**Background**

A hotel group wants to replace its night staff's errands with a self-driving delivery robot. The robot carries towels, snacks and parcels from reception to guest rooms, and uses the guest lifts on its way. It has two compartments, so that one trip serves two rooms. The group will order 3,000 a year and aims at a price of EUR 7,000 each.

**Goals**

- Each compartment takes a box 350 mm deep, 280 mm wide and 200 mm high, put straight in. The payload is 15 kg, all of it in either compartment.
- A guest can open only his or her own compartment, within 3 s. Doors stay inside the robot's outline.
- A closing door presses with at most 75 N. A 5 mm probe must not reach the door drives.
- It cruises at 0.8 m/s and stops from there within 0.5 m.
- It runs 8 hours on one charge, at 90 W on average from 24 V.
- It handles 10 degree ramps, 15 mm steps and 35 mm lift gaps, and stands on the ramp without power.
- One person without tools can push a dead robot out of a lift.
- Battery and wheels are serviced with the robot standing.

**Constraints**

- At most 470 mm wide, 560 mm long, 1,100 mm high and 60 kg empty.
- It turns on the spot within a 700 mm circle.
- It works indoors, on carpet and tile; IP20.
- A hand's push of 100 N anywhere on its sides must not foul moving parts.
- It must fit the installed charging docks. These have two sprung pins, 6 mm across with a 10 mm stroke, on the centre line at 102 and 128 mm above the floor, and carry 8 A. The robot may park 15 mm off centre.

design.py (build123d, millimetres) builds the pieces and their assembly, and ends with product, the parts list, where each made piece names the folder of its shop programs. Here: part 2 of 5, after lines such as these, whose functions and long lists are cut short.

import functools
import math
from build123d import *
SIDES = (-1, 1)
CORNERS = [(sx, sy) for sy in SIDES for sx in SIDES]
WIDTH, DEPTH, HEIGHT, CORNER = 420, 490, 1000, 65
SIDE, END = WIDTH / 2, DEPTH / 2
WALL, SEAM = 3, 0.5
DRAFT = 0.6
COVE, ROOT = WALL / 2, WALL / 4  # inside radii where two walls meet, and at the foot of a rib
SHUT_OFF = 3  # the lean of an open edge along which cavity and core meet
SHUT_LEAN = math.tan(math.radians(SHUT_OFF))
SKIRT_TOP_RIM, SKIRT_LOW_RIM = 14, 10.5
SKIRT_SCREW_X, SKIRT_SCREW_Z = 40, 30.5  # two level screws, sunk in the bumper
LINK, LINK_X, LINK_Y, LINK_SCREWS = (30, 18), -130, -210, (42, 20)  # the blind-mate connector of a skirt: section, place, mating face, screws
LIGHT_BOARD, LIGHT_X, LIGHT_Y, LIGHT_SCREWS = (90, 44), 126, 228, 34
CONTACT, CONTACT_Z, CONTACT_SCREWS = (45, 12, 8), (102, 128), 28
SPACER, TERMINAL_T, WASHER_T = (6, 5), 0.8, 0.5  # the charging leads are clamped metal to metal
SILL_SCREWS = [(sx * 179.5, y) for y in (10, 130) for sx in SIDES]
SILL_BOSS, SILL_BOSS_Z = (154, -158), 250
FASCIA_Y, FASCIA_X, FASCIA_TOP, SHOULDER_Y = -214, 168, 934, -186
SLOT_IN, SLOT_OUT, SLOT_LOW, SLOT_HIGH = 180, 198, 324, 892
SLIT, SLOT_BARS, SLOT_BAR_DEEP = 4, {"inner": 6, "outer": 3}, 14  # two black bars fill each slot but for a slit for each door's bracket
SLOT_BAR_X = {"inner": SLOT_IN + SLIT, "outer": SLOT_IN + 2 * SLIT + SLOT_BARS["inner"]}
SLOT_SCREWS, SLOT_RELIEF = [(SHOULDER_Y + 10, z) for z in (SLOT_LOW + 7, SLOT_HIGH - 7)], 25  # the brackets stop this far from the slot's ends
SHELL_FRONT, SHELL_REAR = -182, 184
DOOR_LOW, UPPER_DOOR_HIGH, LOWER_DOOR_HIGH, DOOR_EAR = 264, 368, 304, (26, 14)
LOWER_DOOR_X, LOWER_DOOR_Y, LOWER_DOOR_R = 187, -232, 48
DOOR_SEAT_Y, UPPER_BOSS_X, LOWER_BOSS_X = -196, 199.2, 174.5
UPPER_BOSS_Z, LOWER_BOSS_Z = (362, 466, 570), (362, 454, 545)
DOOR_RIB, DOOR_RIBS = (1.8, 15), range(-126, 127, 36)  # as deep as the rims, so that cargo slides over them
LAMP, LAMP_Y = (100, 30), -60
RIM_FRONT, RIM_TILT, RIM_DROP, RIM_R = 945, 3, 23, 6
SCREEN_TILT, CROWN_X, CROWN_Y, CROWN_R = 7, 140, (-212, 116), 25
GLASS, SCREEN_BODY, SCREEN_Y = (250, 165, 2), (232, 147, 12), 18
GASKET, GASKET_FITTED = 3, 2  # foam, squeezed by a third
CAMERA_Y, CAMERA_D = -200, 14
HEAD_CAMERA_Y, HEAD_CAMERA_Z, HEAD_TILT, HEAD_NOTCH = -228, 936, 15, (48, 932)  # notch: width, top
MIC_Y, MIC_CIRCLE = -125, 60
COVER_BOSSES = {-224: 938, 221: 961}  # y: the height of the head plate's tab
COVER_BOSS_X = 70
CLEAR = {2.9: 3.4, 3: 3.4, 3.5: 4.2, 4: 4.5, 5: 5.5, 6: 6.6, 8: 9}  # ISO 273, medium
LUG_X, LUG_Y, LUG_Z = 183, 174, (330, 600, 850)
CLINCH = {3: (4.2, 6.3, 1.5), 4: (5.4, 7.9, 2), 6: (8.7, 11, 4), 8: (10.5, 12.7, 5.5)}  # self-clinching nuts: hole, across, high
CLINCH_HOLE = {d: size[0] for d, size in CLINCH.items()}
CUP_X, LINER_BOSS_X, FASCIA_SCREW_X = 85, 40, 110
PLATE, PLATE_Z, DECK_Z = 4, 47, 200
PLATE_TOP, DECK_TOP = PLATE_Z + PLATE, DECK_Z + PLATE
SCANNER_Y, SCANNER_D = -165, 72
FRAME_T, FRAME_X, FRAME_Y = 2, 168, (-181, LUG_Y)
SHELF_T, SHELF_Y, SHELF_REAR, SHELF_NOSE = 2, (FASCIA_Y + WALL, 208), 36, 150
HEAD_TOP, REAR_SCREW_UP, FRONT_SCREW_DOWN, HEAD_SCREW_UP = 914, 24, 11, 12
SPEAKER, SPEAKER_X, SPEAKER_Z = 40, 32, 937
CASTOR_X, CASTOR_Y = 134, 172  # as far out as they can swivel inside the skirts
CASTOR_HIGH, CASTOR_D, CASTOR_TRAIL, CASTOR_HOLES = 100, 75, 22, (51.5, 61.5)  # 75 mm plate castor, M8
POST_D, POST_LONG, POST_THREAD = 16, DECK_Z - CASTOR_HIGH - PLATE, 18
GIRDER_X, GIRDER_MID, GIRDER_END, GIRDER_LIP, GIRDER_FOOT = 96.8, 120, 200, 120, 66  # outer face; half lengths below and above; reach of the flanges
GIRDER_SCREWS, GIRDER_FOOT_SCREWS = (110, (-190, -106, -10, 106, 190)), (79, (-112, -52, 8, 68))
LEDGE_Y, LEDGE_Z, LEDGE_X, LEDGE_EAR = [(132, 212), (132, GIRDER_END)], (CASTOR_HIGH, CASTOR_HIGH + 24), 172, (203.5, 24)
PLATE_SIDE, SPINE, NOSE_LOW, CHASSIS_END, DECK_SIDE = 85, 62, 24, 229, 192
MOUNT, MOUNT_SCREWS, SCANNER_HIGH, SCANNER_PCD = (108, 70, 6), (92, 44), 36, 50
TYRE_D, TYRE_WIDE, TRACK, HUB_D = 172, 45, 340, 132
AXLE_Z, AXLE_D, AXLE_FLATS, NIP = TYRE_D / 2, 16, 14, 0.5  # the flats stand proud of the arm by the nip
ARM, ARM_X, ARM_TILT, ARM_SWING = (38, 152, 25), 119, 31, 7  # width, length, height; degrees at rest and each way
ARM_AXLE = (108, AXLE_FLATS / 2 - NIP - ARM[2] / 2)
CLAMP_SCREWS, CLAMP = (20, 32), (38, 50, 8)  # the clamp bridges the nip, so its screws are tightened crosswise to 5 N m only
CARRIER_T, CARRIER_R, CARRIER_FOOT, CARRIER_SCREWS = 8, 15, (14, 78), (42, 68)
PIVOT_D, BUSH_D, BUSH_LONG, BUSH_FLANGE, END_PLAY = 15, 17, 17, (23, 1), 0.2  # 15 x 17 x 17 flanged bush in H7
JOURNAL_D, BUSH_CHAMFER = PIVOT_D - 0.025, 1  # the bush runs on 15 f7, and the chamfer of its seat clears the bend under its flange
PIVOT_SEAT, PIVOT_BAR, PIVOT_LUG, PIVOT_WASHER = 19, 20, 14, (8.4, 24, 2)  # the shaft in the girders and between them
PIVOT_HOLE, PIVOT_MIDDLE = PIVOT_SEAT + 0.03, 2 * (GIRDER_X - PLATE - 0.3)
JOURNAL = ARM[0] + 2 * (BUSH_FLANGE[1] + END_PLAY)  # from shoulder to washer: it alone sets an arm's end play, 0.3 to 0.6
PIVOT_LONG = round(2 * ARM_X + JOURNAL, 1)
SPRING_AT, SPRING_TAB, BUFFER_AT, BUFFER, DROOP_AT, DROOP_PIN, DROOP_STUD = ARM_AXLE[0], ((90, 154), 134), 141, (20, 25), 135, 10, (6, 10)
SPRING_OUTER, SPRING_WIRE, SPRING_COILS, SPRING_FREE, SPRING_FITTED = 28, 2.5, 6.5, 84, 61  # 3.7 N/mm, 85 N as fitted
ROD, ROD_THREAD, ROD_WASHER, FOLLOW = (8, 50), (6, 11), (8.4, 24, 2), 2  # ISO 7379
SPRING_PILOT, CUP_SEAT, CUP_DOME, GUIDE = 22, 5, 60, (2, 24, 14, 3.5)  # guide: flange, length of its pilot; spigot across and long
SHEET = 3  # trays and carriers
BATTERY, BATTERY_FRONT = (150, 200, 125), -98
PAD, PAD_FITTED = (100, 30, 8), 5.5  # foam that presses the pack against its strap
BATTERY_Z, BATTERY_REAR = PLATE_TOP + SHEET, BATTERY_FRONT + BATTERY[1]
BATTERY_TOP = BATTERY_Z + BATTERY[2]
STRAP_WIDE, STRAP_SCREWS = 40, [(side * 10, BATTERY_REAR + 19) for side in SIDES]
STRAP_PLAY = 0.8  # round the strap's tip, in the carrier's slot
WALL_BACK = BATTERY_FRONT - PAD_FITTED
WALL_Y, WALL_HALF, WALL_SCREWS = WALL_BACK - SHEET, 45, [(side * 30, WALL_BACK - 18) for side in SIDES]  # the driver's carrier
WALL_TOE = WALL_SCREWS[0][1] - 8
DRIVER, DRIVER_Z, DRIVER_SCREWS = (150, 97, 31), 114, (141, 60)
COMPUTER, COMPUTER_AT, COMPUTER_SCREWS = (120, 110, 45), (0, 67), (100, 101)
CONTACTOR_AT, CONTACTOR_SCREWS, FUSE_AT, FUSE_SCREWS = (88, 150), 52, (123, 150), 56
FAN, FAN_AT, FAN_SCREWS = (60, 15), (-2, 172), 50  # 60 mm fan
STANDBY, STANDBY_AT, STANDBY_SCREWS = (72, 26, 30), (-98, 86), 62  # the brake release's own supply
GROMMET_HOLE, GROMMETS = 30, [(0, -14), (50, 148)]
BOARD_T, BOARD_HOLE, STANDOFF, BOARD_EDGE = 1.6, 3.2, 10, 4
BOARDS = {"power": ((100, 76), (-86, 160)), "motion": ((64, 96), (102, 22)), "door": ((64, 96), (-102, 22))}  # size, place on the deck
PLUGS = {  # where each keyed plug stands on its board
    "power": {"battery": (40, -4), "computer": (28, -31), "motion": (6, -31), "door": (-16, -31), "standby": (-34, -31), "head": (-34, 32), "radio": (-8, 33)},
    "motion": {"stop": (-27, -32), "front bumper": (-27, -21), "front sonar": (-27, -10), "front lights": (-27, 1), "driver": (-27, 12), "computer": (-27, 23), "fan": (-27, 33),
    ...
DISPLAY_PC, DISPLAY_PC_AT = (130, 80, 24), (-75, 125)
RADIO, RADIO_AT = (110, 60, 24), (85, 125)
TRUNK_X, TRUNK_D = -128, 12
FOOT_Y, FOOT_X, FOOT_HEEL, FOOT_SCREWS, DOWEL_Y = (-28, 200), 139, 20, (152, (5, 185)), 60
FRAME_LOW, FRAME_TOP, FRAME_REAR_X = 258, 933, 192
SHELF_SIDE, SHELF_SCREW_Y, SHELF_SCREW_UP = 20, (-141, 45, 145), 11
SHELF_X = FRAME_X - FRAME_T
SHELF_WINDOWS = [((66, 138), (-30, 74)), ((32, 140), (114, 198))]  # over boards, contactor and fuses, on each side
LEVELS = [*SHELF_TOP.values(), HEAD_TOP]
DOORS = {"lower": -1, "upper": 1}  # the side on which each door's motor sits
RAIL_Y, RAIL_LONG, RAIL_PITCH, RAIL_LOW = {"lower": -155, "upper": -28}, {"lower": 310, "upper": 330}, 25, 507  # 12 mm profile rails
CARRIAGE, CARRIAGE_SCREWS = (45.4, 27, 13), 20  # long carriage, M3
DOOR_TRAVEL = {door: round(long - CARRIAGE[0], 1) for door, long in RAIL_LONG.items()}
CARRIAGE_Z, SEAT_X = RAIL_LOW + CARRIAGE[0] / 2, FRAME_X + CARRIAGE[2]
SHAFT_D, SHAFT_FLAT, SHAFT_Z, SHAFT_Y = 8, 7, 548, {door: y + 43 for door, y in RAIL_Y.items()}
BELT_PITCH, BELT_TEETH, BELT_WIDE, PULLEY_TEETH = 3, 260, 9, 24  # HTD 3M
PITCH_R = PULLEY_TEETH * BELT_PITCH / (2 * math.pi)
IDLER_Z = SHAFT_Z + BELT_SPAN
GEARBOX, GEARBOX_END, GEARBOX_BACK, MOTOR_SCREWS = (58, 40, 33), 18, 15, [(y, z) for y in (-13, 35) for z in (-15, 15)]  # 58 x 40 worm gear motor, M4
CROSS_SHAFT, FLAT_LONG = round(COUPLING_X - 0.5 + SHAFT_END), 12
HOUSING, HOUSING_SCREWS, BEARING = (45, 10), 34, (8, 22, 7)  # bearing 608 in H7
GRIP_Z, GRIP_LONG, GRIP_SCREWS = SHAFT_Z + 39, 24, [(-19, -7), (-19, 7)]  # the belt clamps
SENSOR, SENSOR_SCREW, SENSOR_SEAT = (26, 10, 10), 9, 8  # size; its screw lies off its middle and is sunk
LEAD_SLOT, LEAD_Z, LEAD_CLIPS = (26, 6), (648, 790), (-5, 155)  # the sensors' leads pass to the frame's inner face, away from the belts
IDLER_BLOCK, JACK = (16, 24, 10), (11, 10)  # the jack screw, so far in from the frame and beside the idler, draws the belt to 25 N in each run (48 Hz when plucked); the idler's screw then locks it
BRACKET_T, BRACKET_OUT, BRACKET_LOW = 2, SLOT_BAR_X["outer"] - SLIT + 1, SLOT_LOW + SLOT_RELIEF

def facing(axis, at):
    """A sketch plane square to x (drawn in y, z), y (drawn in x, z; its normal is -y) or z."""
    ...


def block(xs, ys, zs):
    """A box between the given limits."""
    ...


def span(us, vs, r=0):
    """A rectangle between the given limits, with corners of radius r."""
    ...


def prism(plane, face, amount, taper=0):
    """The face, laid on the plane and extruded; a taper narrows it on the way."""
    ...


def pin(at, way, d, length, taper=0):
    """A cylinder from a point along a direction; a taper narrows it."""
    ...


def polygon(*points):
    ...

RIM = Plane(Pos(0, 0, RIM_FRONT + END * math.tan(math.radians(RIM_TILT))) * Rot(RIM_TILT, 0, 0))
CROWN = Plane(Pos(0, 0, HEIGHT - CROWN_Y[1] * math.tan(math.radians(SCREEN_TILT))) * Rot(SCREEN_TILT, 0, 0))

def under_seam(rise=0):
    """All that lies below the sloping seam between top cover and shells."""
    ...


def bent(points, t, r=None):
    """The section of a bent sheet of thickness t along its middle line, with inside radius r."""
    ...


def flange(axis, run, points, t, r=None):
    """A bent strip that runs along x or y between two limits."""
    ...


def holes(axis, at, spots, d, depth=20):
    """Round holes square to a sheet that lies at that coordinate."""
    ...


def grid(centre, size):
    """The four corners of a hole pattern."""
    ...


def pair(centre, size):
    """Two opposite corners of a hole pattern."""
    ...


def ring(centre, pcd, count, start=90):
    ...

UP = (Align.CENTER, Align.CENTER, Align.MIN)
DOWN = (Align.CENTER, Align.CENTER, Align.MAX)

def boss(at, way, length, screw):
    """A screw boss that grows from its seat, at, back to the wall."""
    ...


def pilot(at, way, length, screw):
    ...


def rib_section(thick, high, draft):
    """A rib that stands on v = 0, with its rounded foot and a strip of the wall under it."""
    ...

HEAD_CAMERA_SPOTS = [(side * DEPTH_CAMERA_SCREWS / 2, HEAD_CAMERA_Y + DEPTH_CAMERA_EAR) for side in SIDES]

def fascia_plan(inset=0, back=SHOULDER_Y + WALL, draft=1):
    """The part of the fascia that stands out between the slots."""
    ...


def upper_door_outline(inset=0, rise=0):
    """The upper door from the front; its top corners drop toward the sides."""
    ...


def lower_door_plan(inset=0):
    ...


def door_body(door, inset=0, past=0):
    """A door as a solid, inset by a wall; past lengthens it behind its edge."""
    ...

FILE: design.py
def door_passes(door):
    """The room of what lies behind a door, with 2 mm to spare."""
    if door == "upper":
        x, y = SLOT_OUT + 1.5, SHOULDER_Y - 2
        plan = (lower_door_plan(-2) + polygon((-x, y), (x, y), (x - y * SHUT_LEAN, 0), (y * SHUT_LEAN - x, 0))).face()
    else:
        plan = fascia_plan(-2.5, 0, SHUT_OFF).moved(Pos(0, -1.5))
    return prism(facing("z", 0), plan, HEIGHT)


def door_corners(body):
    """The edges along which a door's face meets its upper and lower rims."""
    mouth = body.faces().sort_by(Axis.Y)[-1]
    skin = [edge for face in body.faces() if abs(face.normal_at().Z) < 0.001 for edge in face.edges()]
    return [edge for edge in skin if skin.count(edge) == 1 and edge not in mouth.edges()]


def door_panel(door, front, high, boss_x, boss_z):
    """A shallow tub with ribs, and three screw bosses a side."""
    hollow = door_body(door, WALL, 1)
    with BuildPart(mode=Mode.PRIVATE) as panel:
        add(door_body(door))
        add(hollow.fillet(COVE, door_corners(hollow)), mode=Mode.SUBTRACT)
        add([Pos(x, front + WALL) * prism(facing("z", DOOR_LOW + 2), rib_section(*DOOR_RIB, DRAFT), high - 4) for x in DOOR_RIBS])
        add(door_passes(door), mode=Mode.SUBTRACT)
        for side in SIDES:
            for z in boss_z:
                seat = (side * boss_x, DOOR_SEAT_Y, z)
                tie = prism(facing("y", DOOR_SEAT_Y - 1), span((side * boss_x, side * SIDE), (z - 0.8, z + 0.8)), 20, -DRAFT)
                add([boss(seat, (0, -1, 0), 30, 2.9) & door_body(door, 1.5), tie & door_body(door, 1.5)])
                add(pilot(seat, (0, -1, 0), 12, 2.9), mode=Mode.SUBTRACT)
    return panel.part


def make_upper_door():
    return door_panel("upper", -END, UPPER_DOOR_HIGH, UPPER_BOSS_X, UPPER_BOSS_Z)


def make_lower_door():
    return door_panel("lower", LOWER_DOOR_Y, LOWER_DOOR_HIGH, LOWER_BOSS_X, LOWER_BOSS_Z)


# ---------------------------------------------------------------- top cover

@functools.cache
def top_body(inset=0):
    """A skirt with a sloping rim, from which four facets rise to the tilted field that holds the screen."""
    def rim(drop, less):
        return RIM * span((less - SIDE, SIDE - less), ((less - END) / math.cos(math.radians(RIM_TILT)), (END - less) / math.cos(math.radians(RIM_TILT))), CORNER - less)
    foot = rim(0, inset - 0.35).moved(Pos(0, 0, -2 * RIM_DROP))
    edge = rim(0, inset + 0.35).moved(Pos(0, 0, -0.8 * inset))
    front, rear = (y / math.cos(math.radians(SCREEN_TILT)) for y in CROWN_Y)
    field = CROWN.offset(-inset) * span((inset / 8 - CROWN_X, CROWN_X - inset / 8), (front + inset / 8, rear - inset / 8), CROWN_R)
    with BuildPart(mode=Mode.PRIVATE) as body:
        loft([foot, edge, field], ruled=True)
        fillet([e for e in body.edges() if all(abs(RIM.to_local_coords(v.center()).Z + 0.8 * inset) < 0.1 for v in e.vertices())], RIM_R - inset)
    return body.part


def under_top_cover():
    """All that lies below the top cover's edge: the shut upper door in front, the seam behind it."""
    back = SHELL_FRONT - SEAM
    door = prism(facing("y", back + 1), upper_door_outline(-2, DOOR_TRAVEL["upper"]), 200) + block((-WIDTH, WIDTH), (-DEPTH, back + 1), (0, HEAD_TOP - 18))
    behind = prism(facing("x", -WIDTH), polygon((back - 5, 800), (DEPTH, 800), (DEPTH, HEIGHT), (back + 1, HEIGHT), (back, RIM_FRONT - RIM_DROP + 4)), 2 * WIDTH)
    return (door - behind) + (under_seam() & behind)


def screen_room(size, top, bottom, grow):
    """An upright pocket round a tilted plate, between two depths below the top."""
    slab = prism(CROWN.offset(-top), span((-WIDTH, WIDTH), (-DEPTH, DEPTH)), top - bottom)
    wide, deep = size[0] / 2 + grow, size[1] / 2 * math.cos(math.radians(SCREEN_TILT)) + grow
    return slab & prism(facing("z", HEAD_TOP), span((-wide, wide), (SCREEN_Y - deep + 0.2, SCREEN_Y + deep + 0.2), 1 + grow), 200)


SCREEN_LEDGE = GLASS[2] + GASKET_FITTED


def make_top_cover():
    with BuildPart() as cover:
        add(top_body())
        add(top_body(WALL), mode=Mode.SUBTRACT)
        add(under_top_cover(), mode=Mode.SUBTRACT)
        add(screen_room(GLASS, 1, SCREEN_LEDGE + WALL, 3))
        add([screen_room(GLASS, -1, SCREEN_LEDGE, 0.6), screen_room(SCREEN_BODY, -1, 10, 1.5)], mode=Mode.SUBTRACT)
        for side in SIDES:
            for y, z in COVER_BOSSES.items():
                seat = (side * COVER_BOSS_X, y, z)
                add(boss(seat, (0, 0, 1), 50, 3.5) & top_body(1.5))
                add(pilot(seat, (0, 0, 1), 50, 3.5) & top_body(WALL + 0.5), mode=Mode.SUBTRACT)
        for x, y in HEAD_CAMERA_SPOTS:
            add(boss((x, y, HEAD_CAMERA_Z), (0, 0, 1), 50, 2.9) & top_body(1.5))
            add(pilot((x, y, HEAD_CAMERA_Z), (0, 0, 1), 50, 2.9) & top_body(WALL + 0.5), mode=Mode.SUBTRACT)
        wide, top = HEAD_NOTCH  # open from below
        add(prism(facing("z", HEAD_TOP), span((-wide / 2, wide / 2), (-END - WALL, 2 * WALL - END)), top - HEAD_TOP, SHUT_OFF), mode=Mode.SUBTRACT)
        with BuildSketch(facing("z", HEAD_TOP)):
            with Locations((0, CAMERA_Y)):
                Circle(CAMERA_D / 2 + 0.5)
            with Locations((0, MIC_Y)):  # one hole over each microphone
                with PolarLocations(MIC_CIRCLE / 2, 6):
                    Circle(0.75)
        extrude(amount=200, mode=Mode.SUBTRACT)
    return cover.part


# ---------------------------------------------------------------- chassis
# A hole drawn at 3, 4, 5 or 6 is tapped; sheet too thin for a thread has a clinch nut; clearance holes come from CLEAR.

CASTORS = [(sx * CASTOR_X, sy * CASTOR_Y) for sx, sy in CORNERS]
FRONT_CASTOR_SPOTS, REAR_CASTOR_SPOTS = ([spot for at in ends for spot in grid(at, CASTOR_HOLES)] for ends in (CASTORS[:2], CASTORS[2:]))
POSTS, CASTOR_NUTS = ([(x, y) for x, y in FRONT_CASTOR_SPOTS if (abs(x) - CASTOR_X) * way > 0] for way in (1, -1))
GIRDER_SPOTS, GIRDER_FOOT_SPOTS = ([(side * x, y) for side in SIDES for y in ys] for x, ys in (GIRDER_SCREWS, GIRDER_FOOT_SCREWS))
SOCKET_SCREW_Y = 36  # behind the connector's mating face
FOOT_SPOTS = [(side * FOOT_SCREWS[0], y) for side in SIDES for y in FOOT_SCREWS[1]]
DOWELS = [(side * FOOT_SCREWS[0], DOWEL_Y) for side in SIDES]
BOARD_SPOTS = [spot for size, at in BOARDS.values() for spot in grid(at, [s - 2 * BOARD_EDGE for s in size])]
UNIT_SPOTS = [*pair(COMPUTER_AT, COMPUTER_SCREWS), *pair(CONTACTOR_AT, (0, CONTACTOR_SCREWS)), *pair(FUSE_AT, (0, FUSE_SCREWS)), *pair(STANDBY_AT, (STANDBY_SCREWS, 0))]
DOWEL_D, DOWEL_HOLE = 6, 5.98


def tilted(y, z, swing=0):
    """A point of a swing arm: how far ahead of its pivot and how far above it."""
    return tuple(Vector(y, z).rotate(Axis.Z, ARM_TILT + swing))[:2]


PIVOT_Y, PIVOT_Z = tilted(*ARM_AXLE)[0], AXLE_Z - tilted(*ARM_AXLE)[1]
ARM_PLACE = Pos(0, PIVOT_Y, PIVOT_Z) * Rot(0, 0, 180) * Rot(ARM_TILT, 0, 0)
SPRING_TOP = ARM[2] / 2 + CUP_SEAT + SPRING_FITTED + GUIDE[0]  # the underside of the girder's tab
CUP_HIGH = SPRING_TOP + PLATE + ROD_WASHER[2] + FOLLOW - ROD[1] - ARM[2] / 2
CARRIER_SPOTS = [(side * CLAMP_SCREWS[0] / 2, y) for y in CARRIER_SCREWS for side in SIDES]
NOSE_Y = END - SKIRT_LOW_RIM


def on_arm(y, z, swing=0):
    """A point of a swing arm, as y and z on the robot."""
    u, v = tilted(y, z, swing)
    return PIVOT_Y - u, PIVOT_Z + v


def make_bottom_plate():
    """Its noses are turned down: they back the bumpers and take the skirts' screws."""
    mid, nose, low = PLATE / 2, NOSE_Y - PLATE / 2, NOSE_LOW - PLATE_Z
    with BuildPart() as plate:
        add(flange("x", (-SPINE, SPINE), [(-nose, low), (-nose, mid), (nose, mid), (nose, low)], PLATE))
        with BuildSketch():
            RectangleRounded(2 * PLATE_SIDE, 2 * GIRDER_MID + 4, 4)
        extrude(amount=PLATE)
        add(holes("z", 0, GIRDER_FOOT_SPOTS, 5) + holes("z", 0, WALL_SCREWS + STRAP_SCREWS, 4), mode=Mode.SUBTRACT)
        for sx, sy in CORNERS:
            add(holes("y", sy * nose, [(sx * SKIRT_SCREW_X, SKIRT_SCREW_Z - PLATE_Z)], 4, 8), mode=Mode.SUBTRACT)
    return plate.part


def girder(side):
    """One bent plate from end to end, between bottom plate and deck: it carries a front castor, the pivot shaft and a spring."""
    t, mid, (tab, tab_x) = PLATE, GIRDER_X - PLATE / 2, SPRING_TAB
    low, top = PLATE_Z + 2 * t, DECK_Z - 3 * t  # the web's edges, short of the bends
    front, rear = (z + 3 * t for z in LEDGE_Z)
    nose = LEDGE_Y[0][1]
    with BuildPart(mode=Mode.PRIVATE) as part:
        with BuildSketch(facing("x", GIRDER_X - t)):
            add(polygon((GIRDER_MID, low), (GIRDER_MID, rear), (GIRDER_END, rear), (GIRDER_END, top), (-GIRDER_END, top),
                        (-GIRDER_END, front + 28), (-nose, front + t), (-nose, front), (-GIRDER_MID, front), (-GIRDER_MID, low)))
            with Locations((PIVOT_Y, PIVOT_Z)):
                Circle(PIVOT_LUG)
                Rectangle(2 * PIVOT_LUG, low + t - PIVOT_Z, align=(Align.CENTER, Align.MIN))
                Circle(PIVOT_HOLE / 2, mode=Mode.SUBTRACT)
            add(polygon(*[on_arm(y, z) for y, z in ((tab[0] - t, SPRING_TOP - 2 * t), (tab[1] + t, SPRING_TOP - 2 * t), (tab[1] + t, DECK_Z), (tab[0] - t, DECK_Z))]), mode=Mode.SUBTRACT)
            for at, wide, less in ((ARM_AXLE, 14, 0), ((DROOP_AT, 0), DROOP_PIN + 2, math.degrees(1 / DROOP_AT))):  # for the motor's lead, and for the pin that ends the droop
                SlotArc(Edge.make_three_point_arc(*[on_arm(*at, swing) for swing in (less - ARM_SWING, 0, ARM_SWING + 2)]), wide, mode=Mode.SUBTRACT)
            for ys, zs in (((-180, -125), (130, 176)), ((125, 180), (152, 176)), ((-100, -52), (72, 176))):
                add(span(ys, zs, 10), mode=Mode.SUBTRACT)
        extrude(amount=t)
        for run in ((-GIRDER_END, -2), (96, GIRDER_END)):
            add(flange("y", run, [(mid, top - t), (mid, DECK_Z - t / 2), (GIRDER_LIP, DECK_Z - t / 2)], t))
        add(flange("y", (-GIRDER_MID, math.floor(PIVOT_Y) - PIVOT_LUG - t), [(mid, low + t), (mid, PLATE_Z - t / 2), (GIRDER_FOOT, PLATE_Z - t / 2)], t))
        for way, ys, z in zip(SIDES, LEDGE_Y, LEDGE_Z):
            add(flange("y", [way * y for y in ys], [(mid, z + 4 * t), (mid, z + t / 2), (LEDGE_X, z + t / 2)], t))
            add(block((LEDGE_X, LEDGE_EAR[0]), (way * ys[0], way * (ys[0] + LEDGE_EAR[1])), (z, z + t)))
            if way == side:
                add(holes("z", z, pair((-LINK_X, -side * (LINK_Y + SOCKET_SCREW_Y)), (LINK_SCREWS[1], 0)), 3, 10), mode=Mode.SUBTRACT)
        add(ARM_PLACE * flange("y", tab, [(-mid, SPRING_TOP - 3 * t), (-mid, SPRING_TOP + t / 2), (-tab_x, SPRING_TOP + t / 2)], t))
        for y, d in ((SPRING_AT, GUIDE[2] + 0.3), (BUFFER_AT, CLEAR[6])):
            add([ARM_PLACE * hole for hole in holes("z", SPRING_TOP, [(-ARM_X, y)], d, 10)], mode=Mode.SUBTRACT)
        for z, spots, d in ((DECK_Z, GIRDER_SPOTS, CLINCH_HOLE[6]), (PLATE_Z, GIRDER_FOOT_SPOTS, CLEAR[5]), (CASTOR_HIGH, CASTOR_NUTS, CLINCH_HOLE[8]), (CASTOR_HIGH, POSTS, CLEAR[8])):
            add(holes("z", z, [(x, y) for x, y in spots if x > 0], d, 10), mode=Mode.SUBTRACT)
    return part.part if side > 0 else part.part.mirror(Plane.YZ)


def make_right_girder():
    return girder(1)


def make_left_girder():
    return girder(-1)


def make_deck():
    with BuildPart() as deck:
        with BuildSketch():
            RectangleRounded(2 * DECK_SIDE, 2 * CHASSIS_END, 50)
            add(span((-28, 28), (-END, 21 - CHASSIS_END), 4), mode=Mode.SUBTRACT)  # clears the front sonar
            for side in SIDES:  # lightening
                add(span((side * 130, side * DECK_SIDE * 1.1), (-115, -35), 10), mode=Mode.SUBTRACT)
            add(span((-38, 38), (25, 110), 10), mode=Mode.SUBTRACT)
            add(span((-72, 72), (-104, -52), 10), mode=Mode.SUBTRACT)
            with Locations((0, SCANNER_Y)):
                Circle(SCANNER_D / 2 + 0.3, mode=Mode.SUBTRACT)
            with Locations(FAN_AT):
                Circle(FAN[0] / 2 - 2, mode=Mode.SUBTRACT)
            with Locations(*GROMMETS):
                Circle(GROMMET_HOLE / 2, mode=Mode.SUBTRACT)
        extrude(amount=PLATE)
        for spots, d in (
            (POSTS, CLEAR[8]),
            (GIRDER_SPOTS, CLEAR[6]),
            (WALL_SCREWS, CLEAR[4]),
            (FOOT_SPOTS, CLINCH_HOLE[8]),
            (grid((0, SCANNER_Y), MOUNT_SCREWS), 4),
            (DOWELS, DOWEL_HOLE),
            (SILL_SCREWS + UNIT_SPOTS + pair(FAN_AT, (FAN_SCREWS, FAN_SCREWS)), 4),
            (BOARD_SPOTS, 3),
        ):
            add(holes("z", 0, spots, d), mode=Mode.SUBTRACT)
    return deck.part


def end_threads(length):
    """An M8 thread with its drilled hole in each end of a bar."""
    return [pin((0, 0, z), (0, 0, way), d, deep) for z, way in ((0, 1), (length, -1)) for d, deep in ((8, POST_THREAD), (6.8, POST_THREAD + 4))]


def make_post():
    with BuildPart() as post:
        Cylinder(POST_D / 2, POST_LONG, align=UP)
        chamfer(post.edges().filter_by(GeomType.CIRCLE), 0.5)
        add(end_threads(POST_LONG), mode=Mode.SUBTRACT)
    return post.part


PIVOT_STEP, PIVOT_LEAD_IN = round((PIVOT_LONG - PIVOT_MIDDLE) / 2, 1), 0.3


def make_pivot_shaft():
    """Its middle lies between the girders and centres it; each arm swings between a shoulder and a washer, 2 clear of the girder."""
    with BuildPart() as shaft:
        for d, back in ((JOURNAL_D, 0), (PIVOT_SEAT, JOURNAL), (PIVOT_BAR, PIVOT_STEP)):
            with Locations((0, 0, back)):
                Cylinder(d / 2, PIVOT_LONG - 2 * back, align=UP)
        rims = shaft.edges().filter_by(GeomType.CIRCLE).group_by(Axis.Z)
        chamfer([group.sort_by(SortBy.RADIUS)[-1] for group in (*rims[:2], *rims[-2:])], PIVOT_LEAD_IN)
        add(end_threads(PIVOT_LONG), mode=Mode.SUBTRACT)
    return shaft.part


def make_spring():
    with BuildPart() as spring:
        Cylinder(SPRING_OUTER / 2, SPRING_FITTED, align=UP)
        Hole(SPRING_OUTER / 2 - SPRING_WIRE)
    return spring.part


CUP_THREAD, GUIDE_BORE = ROD_THREAD[1] + 2, ROD[0] + 0.2


def make_spring_cup():
    """The spring's lower seat; its dome bears on the arm at z = 0."""
    with BuildPart() as cup:
        Cylinder(SPRING_OUTER / 2, CUP_SEAT, align=UP)
        Sphere(CUP_DOME, align=UP, mode=Mode.INTERSECT)
        with Locations((0, 0, CUP_SEAT)):
            Cylinder(SPRING_PILOT / 2, CUP_HIGH - CUP_SEAT, align=UP)
        chamfer(cup.edges().group_by(Axis.Z)[-1], 1)
        add([pin((0, 0, CUP_HIGH), (0, 0, -1), 6, CUP_THREAD), pin((0, 0, CUP_HIGH), (0, 0, -1), 5, CUP_THREAD + 3)], mode=Mode.SUBTRACT)
    return cup.part


def make_spring_guide():
    """The spring's upper seat and the shoulder screw's bush; the spring presses its face z = 0 under the girder's tab."""
    thick, long, spigot, spigot_long = GUIDE
    with BuildPart() as guide:
        Cylinder(SPRING_PILOT / 2, thick + long, align=DOWN)
        Cylinder(SPRING_OUTER / 2, thick, align=DOWN)
        Cylinder(spigot / 2, spigot_long, align=UP)
        chamfer(guide.edges().group_by(Axis.Z)[0], 1)
        chamfer(guide.edges().group_by(Axis.Z)[-1], 0.5)
        Hole(GUIDE_BORE / 2)
    return guide.part


def castor_carrier(side):
    """The rocker's rear half: its foot is screwed on the swing arm, and a castor under its top."""
    t, inner, level = CARRIER_T, ARM_X - ARM[0] / 2, CASTOR_HIGH + CARRIER_T / 2
    heel, toe = (on_arm(y, (ARM[2] + t) / 2) for y in CARRIER_FOOT)
    knee = (heel[0] + (level - heel[1]) * math.tan(math.radians(ARM_TILT)), level)
    with BuildPart(mode=Mode.PRIVATE) as carrier:
        add(flange("x", (inner, inner + ARM[0]), [toe, heel, knee, (CASTOR_Y, level)], t, CARRIER_R))
        with BuildSketch(facing("z", CASTOR_HIGH)):
            with Locations(CASTORS[-1]):
                RectangleRounded(2 * (CASTOR_X - inner), CASTOR_HOLES[1] + 2 * t, 6)
        extrude(amount=t)
        add(holes("z", level, [CASTORS[-1]], 36) + holes("z", level, REAR_CASTOR_SPOTS[4:], 8), mode=Mode.SUBTRACT)
        add([Pos(ARM_X, 0, 0) * ARM_PLACE * hole for hole in holes("z", (ARM[2] + t) / 2, CARRIER_SPOTS, CLEAR[6])], mode=Mode.SUBTRACT)
    return carrier.part if side > 0 else carrier.part.mirror(Plane.YZ)


def make_right_castor_carrier():
    return castor_carrier(1)


def make_left_castor_carrier():
    return castor_carrier(-1)


CLAMP_THREAD, DROOP_THREAD, AXLE_SLOT = 14, DROOP_STUD[1] + 2, AXLE_D + 0.1
ARM_TOP_SPOTS = [*CARRIER_SPOTS, (0, BUFFER_AT)]


def make_swing_arm():
    """Its pivot is the x axis, and its axle slot lies below; the same arm serves both sides."""
    wide, long, high = ARM
    with BuildPart() as arm:
        with BuildSketch(Plane.YZ):
            add(span((0, long), (-high / 2, high / 2)))
            Circle(high / 2)
            Circle(BUSH_D / 2, mode=Mode.SUBTRACT)
        extrude(amount=wide / 2, both=True)
        chamfer([e for e in arm.edges().filter_by(GeomType.CIRCLE) if e.radius < high / 2 - 1], BUSH_CHAMFER)
        with Locations((0, ARM_AXLE[0], -high / 2)):
            Box(wide, AXLE_SLOT, AXLE_FLATS - NIP, align=UP, mode=Mode.SUBTRACT)
        taps = [((x, y, -high / 2), (0, 0, 1), 6, 5, CLAMP_THREAD) for x, y in grid((0, ARM_AXLE[0]), CLAMP_SCREWS)]
        taps += [((x, y, high / 2), (0, 0, -1), 6, 5, CLAMP_THREAD) for x, y in ARM_TOP_SPOTS]
        taps += [((side * wide / 2, DROOP_AT, 0), (-side, 0, 0), DROOP_STUD[0], 5, DROOP_THREAD) for side in SIDES]
        for at, way, d, core, deep in taps:
            add([pin(at, way, d, deep), pin(at, way, core, deep + 4)], mode=Mode.SUBTRACT)
    return arm.part


def make_axle_clamp():
    with BuildPart() as clamp:
        with BuildSketch():
            RectangleRounded(CLAMP[0], CLAMP[1], 4)
            with GridLocations(*CLAMP_SCREWS, 2, 2):
                Circle(CLEAR[6] / 2, mode=Mode.SUBTRACT)
        extrude(amount=CLAMP[2])
    return clamp.part


def make_scanner_mount():
    with BuildPart() as mount:
        with BuildSketch():
            RectangleRounded(MOUNT[0], MOUNT[1], 8)
            Circle(11, mode=Mode.SUBTRACT)  # the scanner's plug
        extrude(amount=MOUNT[2])
        add(holes("z", 0, grid((0, 0), MOUNT_SCREWS), CLEAR[4]) + holes("z", 0, ring((0, 0), SCANNER_PCD, 3), CLEAR[3]), mode=Mode.SUBTRACT)
    return mount.part


def make_driver_carrier():
    """A wall between bottom plate and deck: it carries the servo driver and stops the battery."""
    y, low, high = WALL_Y + SHEET / 2, BATTERY_Z + SHEET / 2, DECK_Z - SHEET / 2
    with BuildPart() as wall:
        add(flange("x", (-WALL_HALF, WALL_HALF), [(WALL_TOE, low), (y, low), (y, high), (WALL_TOE, high)], SHEET))
        with BuildSketch(facing("y", WALL_BACK)):
            add(span((-DRIVER[0] / 2 - 2, DRIVER[0] / 2 + 2), (DRIVER_Z - DRIVER[1] / 2 - 4, BATTERY_TOP - 4), 4))
        extrude(amount=SHEET)
        with BuildSketch(facing("y", WALL_BACK)):  # takes the strap's tip
            add(span((-STRAP_WIDE / 2 - STRAP_PLAY, STRAP_WIDE / 2 + STRAP_PLAY), (BATTERY_TOP - STRAP_PLAY, BATTERY_TOP + SHEET + STRAP_PLAY)))
        extrude(amount=SHEET, mode=Mode.SUBTRACT)
        add(holes("y", y, grid((0, DRIVER_Z), DRIVER_SCREWS), CLINCH_HOLE[4]) + holes("z", high, WALL_SCREWS, CLINCH_HOLE[4]) + holes("z", low, WALL_SCREWS, CLEAR[4]), mode=Mode.SUBTRACT)
    return wall.part

def make_battery_tray():
    side, low = BATTERY[0] / 2 + SHEET + 0.5, PLATE_TOP + SHEET / 2
    with BuildPart() as tray:
        add(flange("y", (BATTERY_FRONT + 4, BATTERY_REAR - 6), [(-side, low + 30), (-side, low), (side, low), (side, low + 30)], SHEET))
        with BuildSketch(facing("z", PLATE_TOP)):
            add(span((-STRAP_WIDE / 2, STRAP_WIDE / 2), (BATTERY_REAR - 12, STRAP_SCREWS[0][1] + 9), 3))
            add(span((-WALL_HALF, WALL_HALF), (WALL_TOE, BATTERY_FRONT + 10), 3))
        extrude(amount=SHEET)
        with BuildSketch(facing("z", PLATE_TOP)):
            with Locations((0, BATTERY_FRONT + BATTERY[1] / 2)):
                with GridLocations(1, 84, 1, 2):
                    RectangleRounded(110, 64, 10)
        extrude(amount=SHEET, mode=Mode.SUBTRACT)
        add(holes("z", low, STRAP_SCREWS + WALL_SCREWS, CLEAR[4]), mode=Mode.SUBTRACT)
    return tray.part


def make_battery_strap():
    low, high, y = BATTERY_Z + SHEET / 2, BATTERY_TOP + SHEET / 2, BATTERY_REAR + SHEET / 2
    with BuildPart() as strap:
        add(flange("x", (-STRAP_WIDE / 2, STRAP_WIDE / 2), [(WALL_Y - 5, high), (y, high), (y, low), (STRAP_SCREWS[0][1] + 9, low)], SHEET))
        add(holes("z", low, STRAP_SCREWS, CLEAR[4]), mode=Mode.SUBTRACT)
    return strap.part


def make_battery_pad():
    with BuildPart() as pad:
        with BuildSketch():
            RectangleRounded(PAD[0], PAD[1], 5)
        extrude(amount=PAD[2])
    return pad.part


CONTACT_THREAD, CONTACT_DRILLED = 5, 5.8
CONTACT_HOLES = [*pair((0, 0), (CONTACT_SCREWS, 0)), (0, 0)]


def make_charging_contact():
    """Its back lies on z = 0; the outer holes hold it, and the middle one takes its terminal."""
    with BuildPart() as contact:
        Box(*CONTACT, align=UP)
        for x, y in CONTACT_HOLES:
            add([pin((x, y, 0), (0, 0, 1), 3, CONTACT_THREAD), pin((x, y, 0), (0, 0, 1), 2.5, CONTACT_DRILLED)], mode=Mode.SUBTRACT)
    return contact.part


def circuit_board(size, spots):
    with BuildPart(mode=Mode.PRIVATE) as board:
        with BuildSketch():
            Rectangle(*size)
            with Locations(*spots):
                Circle(BOARD_HOLE / 2, mode=Mode.SUBTRACT)
        extrude(amount=BOARD_T)
    return board.part


def board_holes(name):
    return grid((0, 0), [s - 2 * BOARD_EDGE for s in BOARDS[name][0]])


def make_power_board():
    return circuit_board(BOARDS["power"][0], board_holes("power"))


def make_motion_board():
    return circuit_board(BOARDS["motion"][0], board_holes("motion"))


def make_door_board():
    return circuit_board(BOARDS["door"][0], board_holes("door"))


LIGHT_HOLES = pair((0, 0), (0, LIGHT_SCREWS))


def make_light_board():
    return circuit_board(LIGHT_BOARD, LIGHT_HOLES)


# ---------------------------------------------------------------- tower frame

def rail_holes(door):
    """The heights of a rail's holes."""
    count = int((RAIL_LONG[door] - 10) // RAIL_PITCH) + 1
    return [RAIL_LOW + (RAIL_LONG[door] - (count - 1) * RAIL_PITCH) / 2 + k * RAIL_PITCH for k in range(count)]


def rail_spots(door):
    """The holes that get a screw: both ends and every fourth."""
    heights = rail_holes(door)
    return [(RAIL_Y[door], z) for z in (*heights[:9:4], heights[-1])]


def buffer_spots(door):
    return [(RAIL_Y[door], RAIL_LOW - 5), (RAIL_Y[door], RAIL_LOW + RAIL_LONG[door] + 5)]


def sensor_spots(door):
    """The end sensors' screws. A sensor sees the bracket's tail some 15 mm early, and the encoder counts the rest."""
    return [(SHAFT_Y[door] + 1, GRIP_Z + SENSOR_SCREW + rise) for rise in (3, DOOR_TRAVEL[door] - 3)]


def lead_slots(door):
    """Where the end sensors' leads pass through the frame: over the lower sensor and under the upper one."""
    return [(y, z - SENSOR_SCREW + way * (SENSOR[0] + LEAD_SLOT[0] + 6) / 2) for (y, z), way in zip(sensor_spots(door), (1, -1))]


def motor_spots(door):
    return [(SHAFT_Y[door] + y, SHAFT_Z + z) for y, z in MOTOR_SCREWS]


def housing_spots(door):
    return pair((SHAFT_Y[door], SHAFT_Z), (HOUSING_SCREWS, 0))


SHELF_SPOTS = [(y, top + SHELF_SCREW_UP) for top in LEVELS for y in SHELF_SCREW_Y]


def side_frame(side):
    mid, rear = FRAME_X - FRAME_T / 2, FRAME_Y[1] - FRAME_T / 2
    edge = FRAME_Y[1] - 4 * FRAME_T
    (toe, heel), low, high = FOOT_Y, DECK_TOP + 10, FRAME_LOW + 10
    with BuildPart(mode=Mode.PRIVATE) as frame:
        with BuildSketch(facing("x", SHELF_X)):
            add(span((FRAME_Y[0], edge), (FRAME_LOW, FRAME_TOP), 4))
            add(polygon((toe, low), (heel, low), (heel, DECK_TOP + FOOT_HEEL), (edge, high), (toe, high)))
            for ys, zs in (((-150, -15), (320, 480)), ((20, 145), (320, 500)), ((30, 145), (615, 885)), ((-88, -48), (620, 880)), ((25, 75), (246, 274))):
                add(span(ys, zs, 10), mode=Mode.SUBTRACT)
            for door in DOORS:  # the idlers slide in these, to tighten the belts
                with Locations((SHAFT_Y[door], IDLER_Z - 2)):
                    SlotCenterToCenter(8, CLEAR[5], rotation=90, mode=Mode.SUBTRACT)
            with Locations(*[spot for door in DOORS if DOORS[door] == side for spot in lead_slots(door)]):
                SlotOverall(*LEAD_SLOT, rotation=90, mode=Mode.SUBTRACT)
        extrude(amount=FRAME_T)
        add(flange("y", FOOT_Y, [(mid, DECK_TOP + 12), (mid, DECK_TOP + FRAME_T / 2), (FOOT_X, DECK_TOP + FRAME_T / 2)], FRAME_T))
        add(flange("y", (SILL_BOSS[1] - 14, SILL_BOSS[1] + 28), [(mid, FRAME_LOW + 2), (mid, SILL_BOSS_Z + FRAME_T / 2), (SILL_BOSS[0] - 8, SILL_BOSS_Z + FRAME_T / 2)], FRAME_T))
        add(prism(facing("z", LUG_Z[0] - 25), bent([(mid, edge - 2), (mid, rear), (FRAME_REAR_X, rear)], FRAME_T), LUG_Z[-1] - LUG_Z[0] + 50))
        add(holes("z", DECK_TOP, FOOT_SPOTS[2:], CLEAR[8]) + holes("z", DECK_TOP, DOWELS[1:], DOWEL_D + 0.2), mode=Mode.SUBTRACT)
        add(holes("z", SILL_BOSS_Z, [SILL_BOSS], CLEAR[3.5]) + holes("y", rear, [(LUG_X, z) for z in LUG_Z], CLINCH_HOLE[4], 4), mode=Mode.SUBTRACT)
        patterns = [(SHELF_SPOTS, CLINCH_HOLE[4]), (SLOT_SCREWS, CLEAR[3])]
        for door, motor_side in DOORS.items():
            patterns += [(rail_spots(door), CLINCH_HOLE[3]), (buffer_spots(door), CLINCH_HOLE[4]), ([(SHAFT_Y[door], SHAFT_Z)], 14)]
            if side == motor_side:
                patterns += [(motor_spots(door), CLEAR[4]), (sensor_spots(door), CLINCH_HOLE[3])]
            else:
                patterns += [(housing_spots(door), CLEAR[3])]
        for spots, d in patterns:
            add(holes("x", mid, spots, d, 4), mode=Mode.SUBTRACT)
    return frame.part if side > 0 else frame.part.mirror(Plane.YZ)


def make_right_frame():
    return side_frame(1)


def make_left_frame():
    return side_frame(-1)


CLIP_X = TRUNK_X + 14


def tray(front, rear):
    """A shelf whose top lies on z = 0, with its sides turned up, and flanges of these heights in front and behind."""
    mid, side = -SHELF_T / 2, SHELF_X - SHELF_T / 2
    y0, y1 = SHELF_Y[0] + SHELF_T / 2, SHELF_Y[1] - SHELF_T / 2
    with BuildPart(mode=Mode.PRIVATE) as shelf:
        add(flange("y", (FRAME_Y[0] + 5, FRAME_Y[1] - 10), [(-side, SHELF_SIDE), (-side, mid), (side, mid), (side, SHELF_SIDE)], SHELF_T))
        add(flange("x", (-SHELF_NOSE, SHELF_NOSE), [(y0, front), (y0, mid), (y1, mid), (y1, rear)], SHELF_T))
        add(holes("x", 0, [(y, SHELF_SCREW_UP) for y in SHELF_SCREW_Y], CLEAR[4], WIDTH), mode=Mode.SUBTRACT)
    return shelf.part


def make_shelf():
    with BuildPart() as shelf:
        add(tray(-FRONT_SCREW_DOWN - 10, SHELF_REAR))
        with BuildSketch():
            add([span([side * x for x in xs], ys, 6) for xs, ys in SHELF_WINDOWS for side in SIDES])
        extrude(amount=-SHELF_T, mode=Mode.SUBTRACT)
        add(holes("y", SHELF_Y[0], [(side * FASCIA_SCREW_X, -FRONT_SCREW_DOWN) for side in SIDES], CLINCH_HOLE[4]), mode=Mode.SUBTRACT)
        add(holes("y", SHELF_Y[1], [(x, REAR_SCREW_UP) for x in (-CUP_X, CUP_X, CLIP_X)], CLINCH_HOLE[4]), mode=Mode.SUBTRACT)
        add(holes("y", SHELF_Y[1], [(side * LINER_BOSS_X, REAR_SCREW_UP) for side in SIDES], CLEAR[3.5]), mode=Mode.SUBTRACT)
    return shelf.part


SPEAKER_SPOTS = [spot for side in SIDES for spot in pair((side * SPEAKER_X, SPEAKER_Z), (SPEAKER - 8, SPEAKER - 8))]
HEAD_UNIT_SPOTS = [*pair(DISPLAY_PC_AT, (DISPLAY_PC[0] - 9, DISPLAY_PC[1] - 20)), *pair(RADIO_AT, (RADIO[0] - 9, RADIO[1] - 20))]
LAMP_SPOTS = [(x, LAMP_Y + y) for x, y in LIGHT_HOLES]
LAMP_HOLE, LAMP_LEAD = 12, (PLUGS["light"]["in"][0], LAMP_Y - PLUGS["light"]["in"][1])
JACK_SPOTS = [(side * (SHELF_X - JACK[0]), SHAFT_Y[door] + side * JACK[1]) for door in DOORS for side in SIDES]


def make_head_plate():
    rear = SPEAKER_Z + SPEAKER / 2 - HEAD_TOP
    with BuildPart() as plate:
        add(tray(FASCIA_TOP - HEAD_TOP, rear))
        for (y, top), wall, way in zip(COVER_BOSSES.items(), SHELF_Y, SIDES):  # tabs for the top cover
            mid, z = wall - way * SHELF_T / 2, top - HEAD_TOP - SHELF_T / 2
            for x in (-COVER_BOSS_X, COVER_BOSS_X):
                add(flange("x", (x - 14, x + 14), [(mid, z - 6), (mid, z), (y + way * 7, z)], SHELF_T))
                add(holes("z", z, [(x, y)], CLEAR[3.5], 4), mode=Mode.SUBTRACT)
        add(block((-SPEAKER_X - SPEAKER / 2, SPEAKER_X + SPEAKER / 2), (SHELF_Y[1] - SHELF_T, SHELF_Y[1]), (rear, rear + 2)))  # edge for the speakers' nuts
        with BuildSketch(facing("y", SHELF_Y[1])):  # the trunk comes in over this corner
            add(span((-WIDTH, -CUP_X - 15), (SHELF_SIDE, 2 * rear), 5))
            with Locations(*[(side * SPEAKER_X, SPEAKER_Z - HEAD_TOP) for side in SIDES]):
                Circle(SPEAKER / 2 - 5)
        extrude(amount=SHELF_T, mode=Mode.SUBTRACT)
        add(holes("y", SHELF_Y[0], [(side * FASCIA_SCREW_X, HEAD_SCREW_UP) for side in SIDES], CLINCH_HOLE[4]), mode=Mode.SUBTRACT)
        add(holes("y", SHELF_Y[1], [(side * CUP_X, HEAD_SCREW_UP) for side in SIDES], CLINCH_HOLE[4]), mode=Mode.SUBTRACT)
        add(holes("y", SHELF_Y[1], [(x, z - HEAD_TOP) for x, z in SPEAKER_SPOTS], CLINCH_HOLE[3]), mode=Mode.SUBTRACT)
        add(holes("z", 0, HEAD_UNIT_SPOTS + LAMP_SPOTS, CLINCH_HOLE[3]) + holes("z", 0, [LAMP_LEAD], LAMP_HOLE) + holes("z", 0, JACK_SPOTS, CLEAR[4]), mode=Mode.SUBTRACT)
    return plate.part


GASKET_WINDOW = (SCREEN_BODY[0] + 6, SCREEN_BODY[1] + 6)


def make_screen_gasket():
    with BuildPart() as gasket:
        with BuildSketch():
            RectangleRounded(GLASS[0], GLASS[1], 2)
            RectangleRounded(*GASKET_WINDOW, 2, mode=Mode.SUBTRACT)
        extrude(amount=GASKET)
    return gasket.part


SCREEN_SCREWS, SCREEN_CLAMP_T = (180, 110), 1.5
SCREEN_BACK = GLASS[2] + SCREEN_BODY[2]


def make_screen_clamp():
    """Screwed to the screen's back, z = 0; its ends bear under the top cover's ledge."""
    low, high, leg = -SCREEN_CLAMP_T / 2, SCREEN_BACK - SCREEN_LEDGE - WALL - SCREEN_CLAMP_T / 2, SCREEN_BODY[1] / 2 + 2.5
    with BuildPart() as clamp:
        add(flange("x", (-16, 16), [(-leg - 12, high), (-leg, high), (-leg, low), (leg, low), (leg, high), (leg + 12, high)], SCREEN_CLAMP_T))
        add(holes("z", 0, pair((0, 0), (0, SCREEN_SCREWS[1])), CLEAR[3], 6), mode=Mode.SUBTRACT)
    return clamp.part


# ---------------------------------------------------------------- door drives

def carriage_spots(door):
    return grid((RAIL_Y[door], CARRIAGE_Z), (CARRIAGE_SCREWS, CARRIAGE_SCREWS))


def grip_spots(door):
    return [(SHAFT_Y[door] + y, GRIP_Z + z) for y, z in GRIP_SCREWS]


def door_bracket(door, side):
    """From the door's bosses back through the slot to the carriage and the belt clamp."""
    t, rail, tail = BRACKET_T, RAIL_Y[door], SHAFT_Y[door] + 8
    seat, web, low, high = DOOR_SEAT_Y + t / 2, SEAT_X + t / 2, CARRIAGE_Z - 22, GRIP_Z + 14
    if door == "lower":
        boss_x, boss_z = LOWER_BOSS_X, LOWER_BOSS_Z
        line = [(boss_x - 4.5, seat), (web, seat), (web, tail)]
        knee = [(rail + 17, low - 20)]
        brow = [(rail, high), (SHELL_FRONT + 8, boss_z[-1] + 12)]
    else:
        boss_x, boss_z, out, jog = UPPER_BOSS_X, UPPER_BOSS_Z, BRACKET_OUT + t / 2, rail - 45
        line = [(boss_x + 4.5, seat), (out, seat), (out, jog), (web, jog + out - web), (web, tail)]
        knee = [(jog - 8, low), (rail + 17, low)]
        brow = [(jog - 8, high), (SHELL_FRONT + 22, boss_z[-1] + 12)]
    outline = [(-END, BRACKET_LOW), (SHELL_FRONT + 8, BRACKET_LOW), *knee, (rail + 17, GRIP_Z - 16), (tail, GRIP_Z - 16), (tail, high), *brow, (-END, brow[-1][1])]
    with BuildPart(mode=Mode.PRIVATE) as bracket:
        add(prism(facing("z", DOOR_LOW), bent(line, t), UPPER_DOOR_HIGH))
        with BuildSketch(facing("x", FRAME_X)) as shape:
            add(polygon(*outline))
            fillet(shape.vertices().filter_by(lambda v: v.X > SHELL_FRONT), 4)
        extrude(amount=40, mode=Mode.INTERSECT)
        add(holes("y", seat, [(boss_x, z) for z in boss_z], CLEAR[2.9], 4), mode=Mode.SUBTRACT)
        add(holes("x", web, carriage_spots(door) + grip_spots(door), CLEAR[3], 4), mode=Mode.SUBTRACT)
    return bracket.part if side > 0 else bracket.part.mirror(Plane.YZ)


def make_lower_right_bracket():
    return door_bracket("lower", 1)


def make_lower_left_bracket():
    return door_bracket("lower", -1)


def make_upper_right_bracket():
    return door_bracket("upper", 1)


def make_upper_left_bracket():
    return door_bracket("upper", -1)


SLOT_BAR_Z = (SLOT_LOW + SEAM, SLOT_HIGH - SEAM)


def slot_bar(which):
    """A flat bar on edge, flush with the fascia's shoulder; x = 0 is its middle, and the same bar serves both sides."""
    half = SLOT_BARS[which] / 2
    with BuildPart(mode=Mode.PRIVATE) as bar:
        add(block((-half, half), (SHOULDER_Y, SHOULDER_Y + SLOT_BAR_DEEP), SLOT_BAR_Z))
        add(holes("x", 0, SLOT_SCREWS, CLEAR[3]), mode=Mode.SUBTRACT)
    return bar.part


def make_inner_slot_bar():
    return slot_bar("inner")


def make_outer_slot_bar():
    return slot_bar("outer")


BELT_BACK, BELT_LAND, BELT_TOOTH = 0.8, 0.38, 1.15  # back and land from the pitch line, tooth from the land
GRIP_HIGH, GRIP_FLOOR = SEAT_X - FRAME_X - 0.7, 2.3


def make_belt_clamp():
    """A toothed slot for the belt, which the bracket closes; y is measured from the pulleys' axis, x runs along the belt."""
    back, land = -PITCH_R - BELT_BACK, BELT_LAND - PITCH_R
    with BuildPart() as clamp:
        add(prism(Plane.XY, span((-GRIP_LONG / 2, GRIP_LONG / 2), (back - 2.5, land + BELT_TOOTH + 2.3), 1), GRIP_HIGH, DRAFT))
        add(prism(Plane.XY, span((-GRIP_LONG / 2 + 1, GRIP_LONG / 2 - 1), (GRIP_SCREWS[0][0] - 4, back - 1), 1), GRIP_FLOOR))
        for y, x in GRIP_SCREWS:
            add([pin((x, y, 0), (0, 0, 1), 6.4, GRIP_HIGH, DRAFT), prism(Plane.XY, span((x - 0.9, x + 0.9), (y, back - 1)), GRIP_HIGH - 1, DRAFT)])
            add(pilot((x, y, GRIP_HIGH), (0, 0, -1), GRIP_HIGH - GRIP_FLOOR, 2.9), mode=Mode.SUBTRACT)
        teeth = [(k * BELT_PITCH + u, land + v) for k in range(-5, 5) for u, v in ((0.3, 0), (1, BELT_TOOTH + 0.1), (2, BELT_TOOTH + 0.1), (2.7, 0))]
        add(prism(facing("z", GRIP_FLOOR), polygon((teeth[0][0], back), *teeth, (teeth[-1][0], back)), GRIP_HIGH, -DRAFT), mode=Mode.SUBTRACT)
    return clamp.part


def make_cross_shaft():
    """Ground bar, with a flat at each end for the set screws."""
    with BuildPart() as shaft:
        Cylinder(SHAFT_D / 2, CROSS_SHAFT, align=UP)
        chamfer(shaft.edges().filter_by(GeomType.CIRCLE), 0.5)
        for z in (0, CROSS_SHAFT):
            add(block((SHAFT_FLAT - SHAFT_D / 2, SHAFT_D), (-SHAFT_D, SHAFT_D), (z - FLAT_LONG, z + FLAT_LONG)), mode=Mode.SUBTRACT)
    return shaft.part


BLOCK_TAIL = 7


def make_idler_block():
    """The nut of an idler, which lies on the x axis; its face x = 0 slides on the frame, drawn up by the jack screw."""
    deep, long, high = IDLER_BLOCK
    with BuildPart() as nut:
        add(block((-deep, 0), (-BLOCK_TAIL, long - BLOCK_TAIL), (-high / 2, high / 2)))
        add(holes("x", 0, [(0, 0)], 5, 2 * deep) + holes("z", 0, [(-JACK[0], JACK[1])], 4), mode=Mode.SUBTRACT)
    return nut.part


HOUSING_BORE = 18


def make_bearing_housing():
    """Its open side, z = 0, lies on the frame, which keeps the bearing in."""
    d, high = HOUSING
    with BuildPart() as housing:
        Cylinder(d / 2, high, align=UP)
        Cylinder(BEARING[1] / 2, BEARING[2], align=UP, mode=Mode.SUBTRACT)
        Cylinder(HOUSING_BORE / 2, high, align=UP, mode=Mode.SUBTRACT)
        chamfer(housing.edges().group_by(Axis.Z)[0], 0.5)
        add(holes("z", high / 2, pair((0, 0), (HOUSING_SCREWS, 0)), 3), mode=Mode.SUBTRACT)
    return housing.part


# ---------------------------------------------------------------- bought parts

HEADS = {"ISO7380": {3: (5.7, 1.65, 2), 4: (7.6, 2.2, 2.5), 5: (9.5, 2.75, 3), 6: (10.5, 3.3, 4), 8: (14, 4.4, 5)},  # across, high, key
         "ISO4017": {8: (13, 5.3, 0)}, "ISO4762": {3: (5.5, 3, 2.5), 6: (10, 6, 5)}, "TAPPING": {2.9: (5.5, 2.4, 0), 3.5: (6.6, 2.9, 0)}}


@functools.cache
def make_screw(name):
    standard, size = name.split()
    d, length = (float(v) for v in size.lstrip("M").split("x"))
    across, high, key = HEADS[standard][d]
    r, rim = d / 2, across / 2
    if standard == "ISO4017":
        return hex_nut(d, across, high) + pin((0, 0, high), (0, 0, -1), d, high + length)
    head = {"ISO7380": [(rim, 0.15 * high), (0.78 * rim, 0.62 * high), (0.42 * rim, high)], "ISO4762": [(rim, 0.9 * high), (0.9 * rim, high)], "TAPPING": [(rim, 0.55 * high), (0.65 * rim, high)]}[standard]
    tip = [(0.2 * r, -length), (r, 0.8 * d - length)] if standard == "TAPPING" else [(0.78 * r, -length), (r, 0.11 * d - length)]
    with BuildPart() as screw:
        with BuildSketch(Plane.XZ):
            add(polygon((0, -length), *tip, (r, 0), (rim, 0), *head, (0, high)))
        revolve()
        with BuildSketch(Plane.XY.offset(high)):
            if key:
                RegularPolygon(key / 2, 6, major_radius=False)
            else:
                Rectangle(0.5 * across, 0.7)
                Rectangle(0.7, 0.5 * across)
        extrude(amount=-0.55 * high, mode=Mode.SUBTRACT)
    return screw.part


def turned(*profile):
    """A part revolved from (radius, z) points."""
    with BuildPart(mode=Mode.PRIVATE) as part:
        with BuildSketch(Plane.XZ):
            add(polygon(*profile))
        revolve()
    return part.part


def sleeve(bore, outside, low, high):
    return turned((bore / 2, low), (outside / 2, low), (outside / 2, high), (bore / 2, high))


def hex_nut(d, flats, high, low=0):
    with BuildPart(mode=Mode.PRIVATE) as nut:
        with BuildSketch(Plane.XY.offset(low)):
            RegularPolygon(flats / 2, 6, major_radius=False)
            Circle(d / 2, mode=Mode.SUBTRACT)
        extrude(amount=high)
    return nut.part


def make_pivot_washer():
    bore, outside, thick = PIVOT_WASHER
    return sleeve(bore, outside, 0, thick)


def make_spring_rod():
    """A shoulder screw; its shoulder ends at z = 0."""
    (d, long), (thread, thread_long), head = ROD, ROD_THREAD, 5.5
    with BuildPart() as rod:
        add(turned((0, -thread_long), (thread / 2 - 0.6, -thread_long), (thread / 2, 0.6 - thread_long), (thread / 2, -2.6), (2.3, -2.6), (2.3, 0), (d / 2, 0), (d / 2, long),
                   (6.5, long), (6.5, long + head - 0.5), (6, long + head), (0, long + head)))
        with BuildSketch(Plane.XY.offset(long + head)):
            RegularPolygon(2, 6, major_radius=False)
        extrude(amount=-3.3, mode=Mode.SUBTRACT)
    return rod.part


def make_rod_washer():
    bore, outside, thick = ROD_WASHER
    return sleeve(bore, outside, 0, thick)


PILLAR_LONG = SLOT_BAR_X["inner"] - FRAME_X


def make_slot_pillar():
    return hex_nut(3, 5.5, PILLAR_LONG)


def make_slot_spacer():
    return sleeve(3.2, 6, 0, SLIT)


def make_terminal_spacer():
    return sleeve(3.2, SPACER[0], 0, SPACER[1])


def make_spring_washer():
    return sleeve(3.2, 7, 0, WASHER_T)


def make_clinch_nut(d):
    hole, across, high = CLINCH[d]
    return turned((d / 2, -0.9), (hole / 2, -0.9), (hole / 2, 0), (across / 2, 0), (across / 2, high), (d / 2, high))


def make_set_screw():
    return turned((0, -4), (1.55, -4), (2, -3.5), (2, 0), (0, 0)) - prism(Plane.XY, RegularPolygon(1, 6, major_radius=False, mode=Mode.PRIVATE).face(), -1.6)


def make_dowel():
    return turned((0, 0), (2.4, 0), (3, 0.6), (3, 9.4), (2.4, 10), (0, 10))


def make_standoff():
    with BuildPart() as standoff:
        with BuildSketch():
            RegularPolygon(2.75, 6, major_radius=False)
        extrude(amount=STANDOFF)
        Cylinder(1.5, 6, align=DOWN)
        add(pin((0, 0, STANDOFF), (0, 0, -1), 3, 7), mode=Mode.SUBTRACT)
    return standoff.part


def make_bush():
    across, thick = BUSH_FLANGE
    outside = (BUSH_D + 0.06) / 2  # tight in its H7 seat
    bore = (PIVOT_D + 0.05) / 2  # as it closes in that seat
    return turned((bore, thick - BUSH_LONG), (BUSH_D / 2 - 0.3, thick - BUSH_LONG), (outside, thick + 0.8 - BUSH_LONG), (outside, 0), (across / 2, 0), (across / 2, thick), (bore, thick))


def make_buffer(d, high, stud, stud_long):
    """A soft stop on a steel stud."""
    return turned((0, -stud_long), (stud / 2, -stud_long), (stud / 2, 0), (d / 2, 0), (d / 2, high - 1), (d / 2 - 1, high), (0, high))


TAPPED_DEEP = 8


def make_top_buffer():
    d, high = BUFFER
    return turned((0, TAPPED_DEEP), (3, TAPPED_DEEP), (3, 0), (d / 2, 0), (d / 2, high - 1), (d / 2 - 1, high), (0, high))


def make_lead_clip():
    """Its adhesive back lies on z = 0; the lead runs along x under its finger."""
    with BuildPart() as clip:
        with BuildSketch(Plane.YZ):
            add(polygon((-2.6, 0), (9, 0), (9, 1), (2.6, 1), (2.6, 4), (-2.6, 4), (-2.6, 2.8), (1.4, 2.8), (1.4, 0.2), (-2.6, 0.2)))
        extrude(amount=6, both=True)
    return clip.part


def make_grommet(hole, panel):
    r = hole / 2
    return turned((r - 1.2, -panel - 2), (r - 0.4, -panel - 2), (r + 0.4, -panel - 0.1), (r - 0.1, -panel - 0.1), (r - 0.1, 0), (r + 2, 0), (r + 2, 1.2), (r - 1.2, 1.2))


def make_cable_clip():
    """A P-clip: its tab lies on z = 0, its loop runs along y."""
    reach, r = CLIP_X - TRUNK_X, TRUNK_D / 2
    with BuildPart() as clip:
        with BuildSketch(Plane.XZ):
            with Locations((-reach, r + 1.2)):
                Circle(r + 1.2)
            add(span((-reach, 6), (0, 2.4)))
            with Locations((-reach, r + 1.2)):
                Circle(r, mode=Mode.SUBTRACT)
        extrude(amount=5, both=True)
        Cylinder(CLEAR[4] / 2, 10, mode=Mode.SUBTRACT)
    return clip.part


# The hub motor lies along z, which points outward from the middle of the tyre.
HUB_IN, HUB_OUT, AXLE_SHOULDER = -26, 22, ARM_X + ARM[0] / 2 - TRACK / 2
AXLE_END = AXLE_SHOULDER - ARM[0] + 4
HUB_WEB, BRAKE_D, BRAKE_PLATE, BRAKE_PILLARS = (-13, -9), 75, 2, (71, 3, 6)  # pillars: their circle, diameter and count
BRAKE_DISC, BRAKE_FACES, BRAKE_PLAY = (42, 66), (10, 13), 0.1  # released, the disc has this play on each face
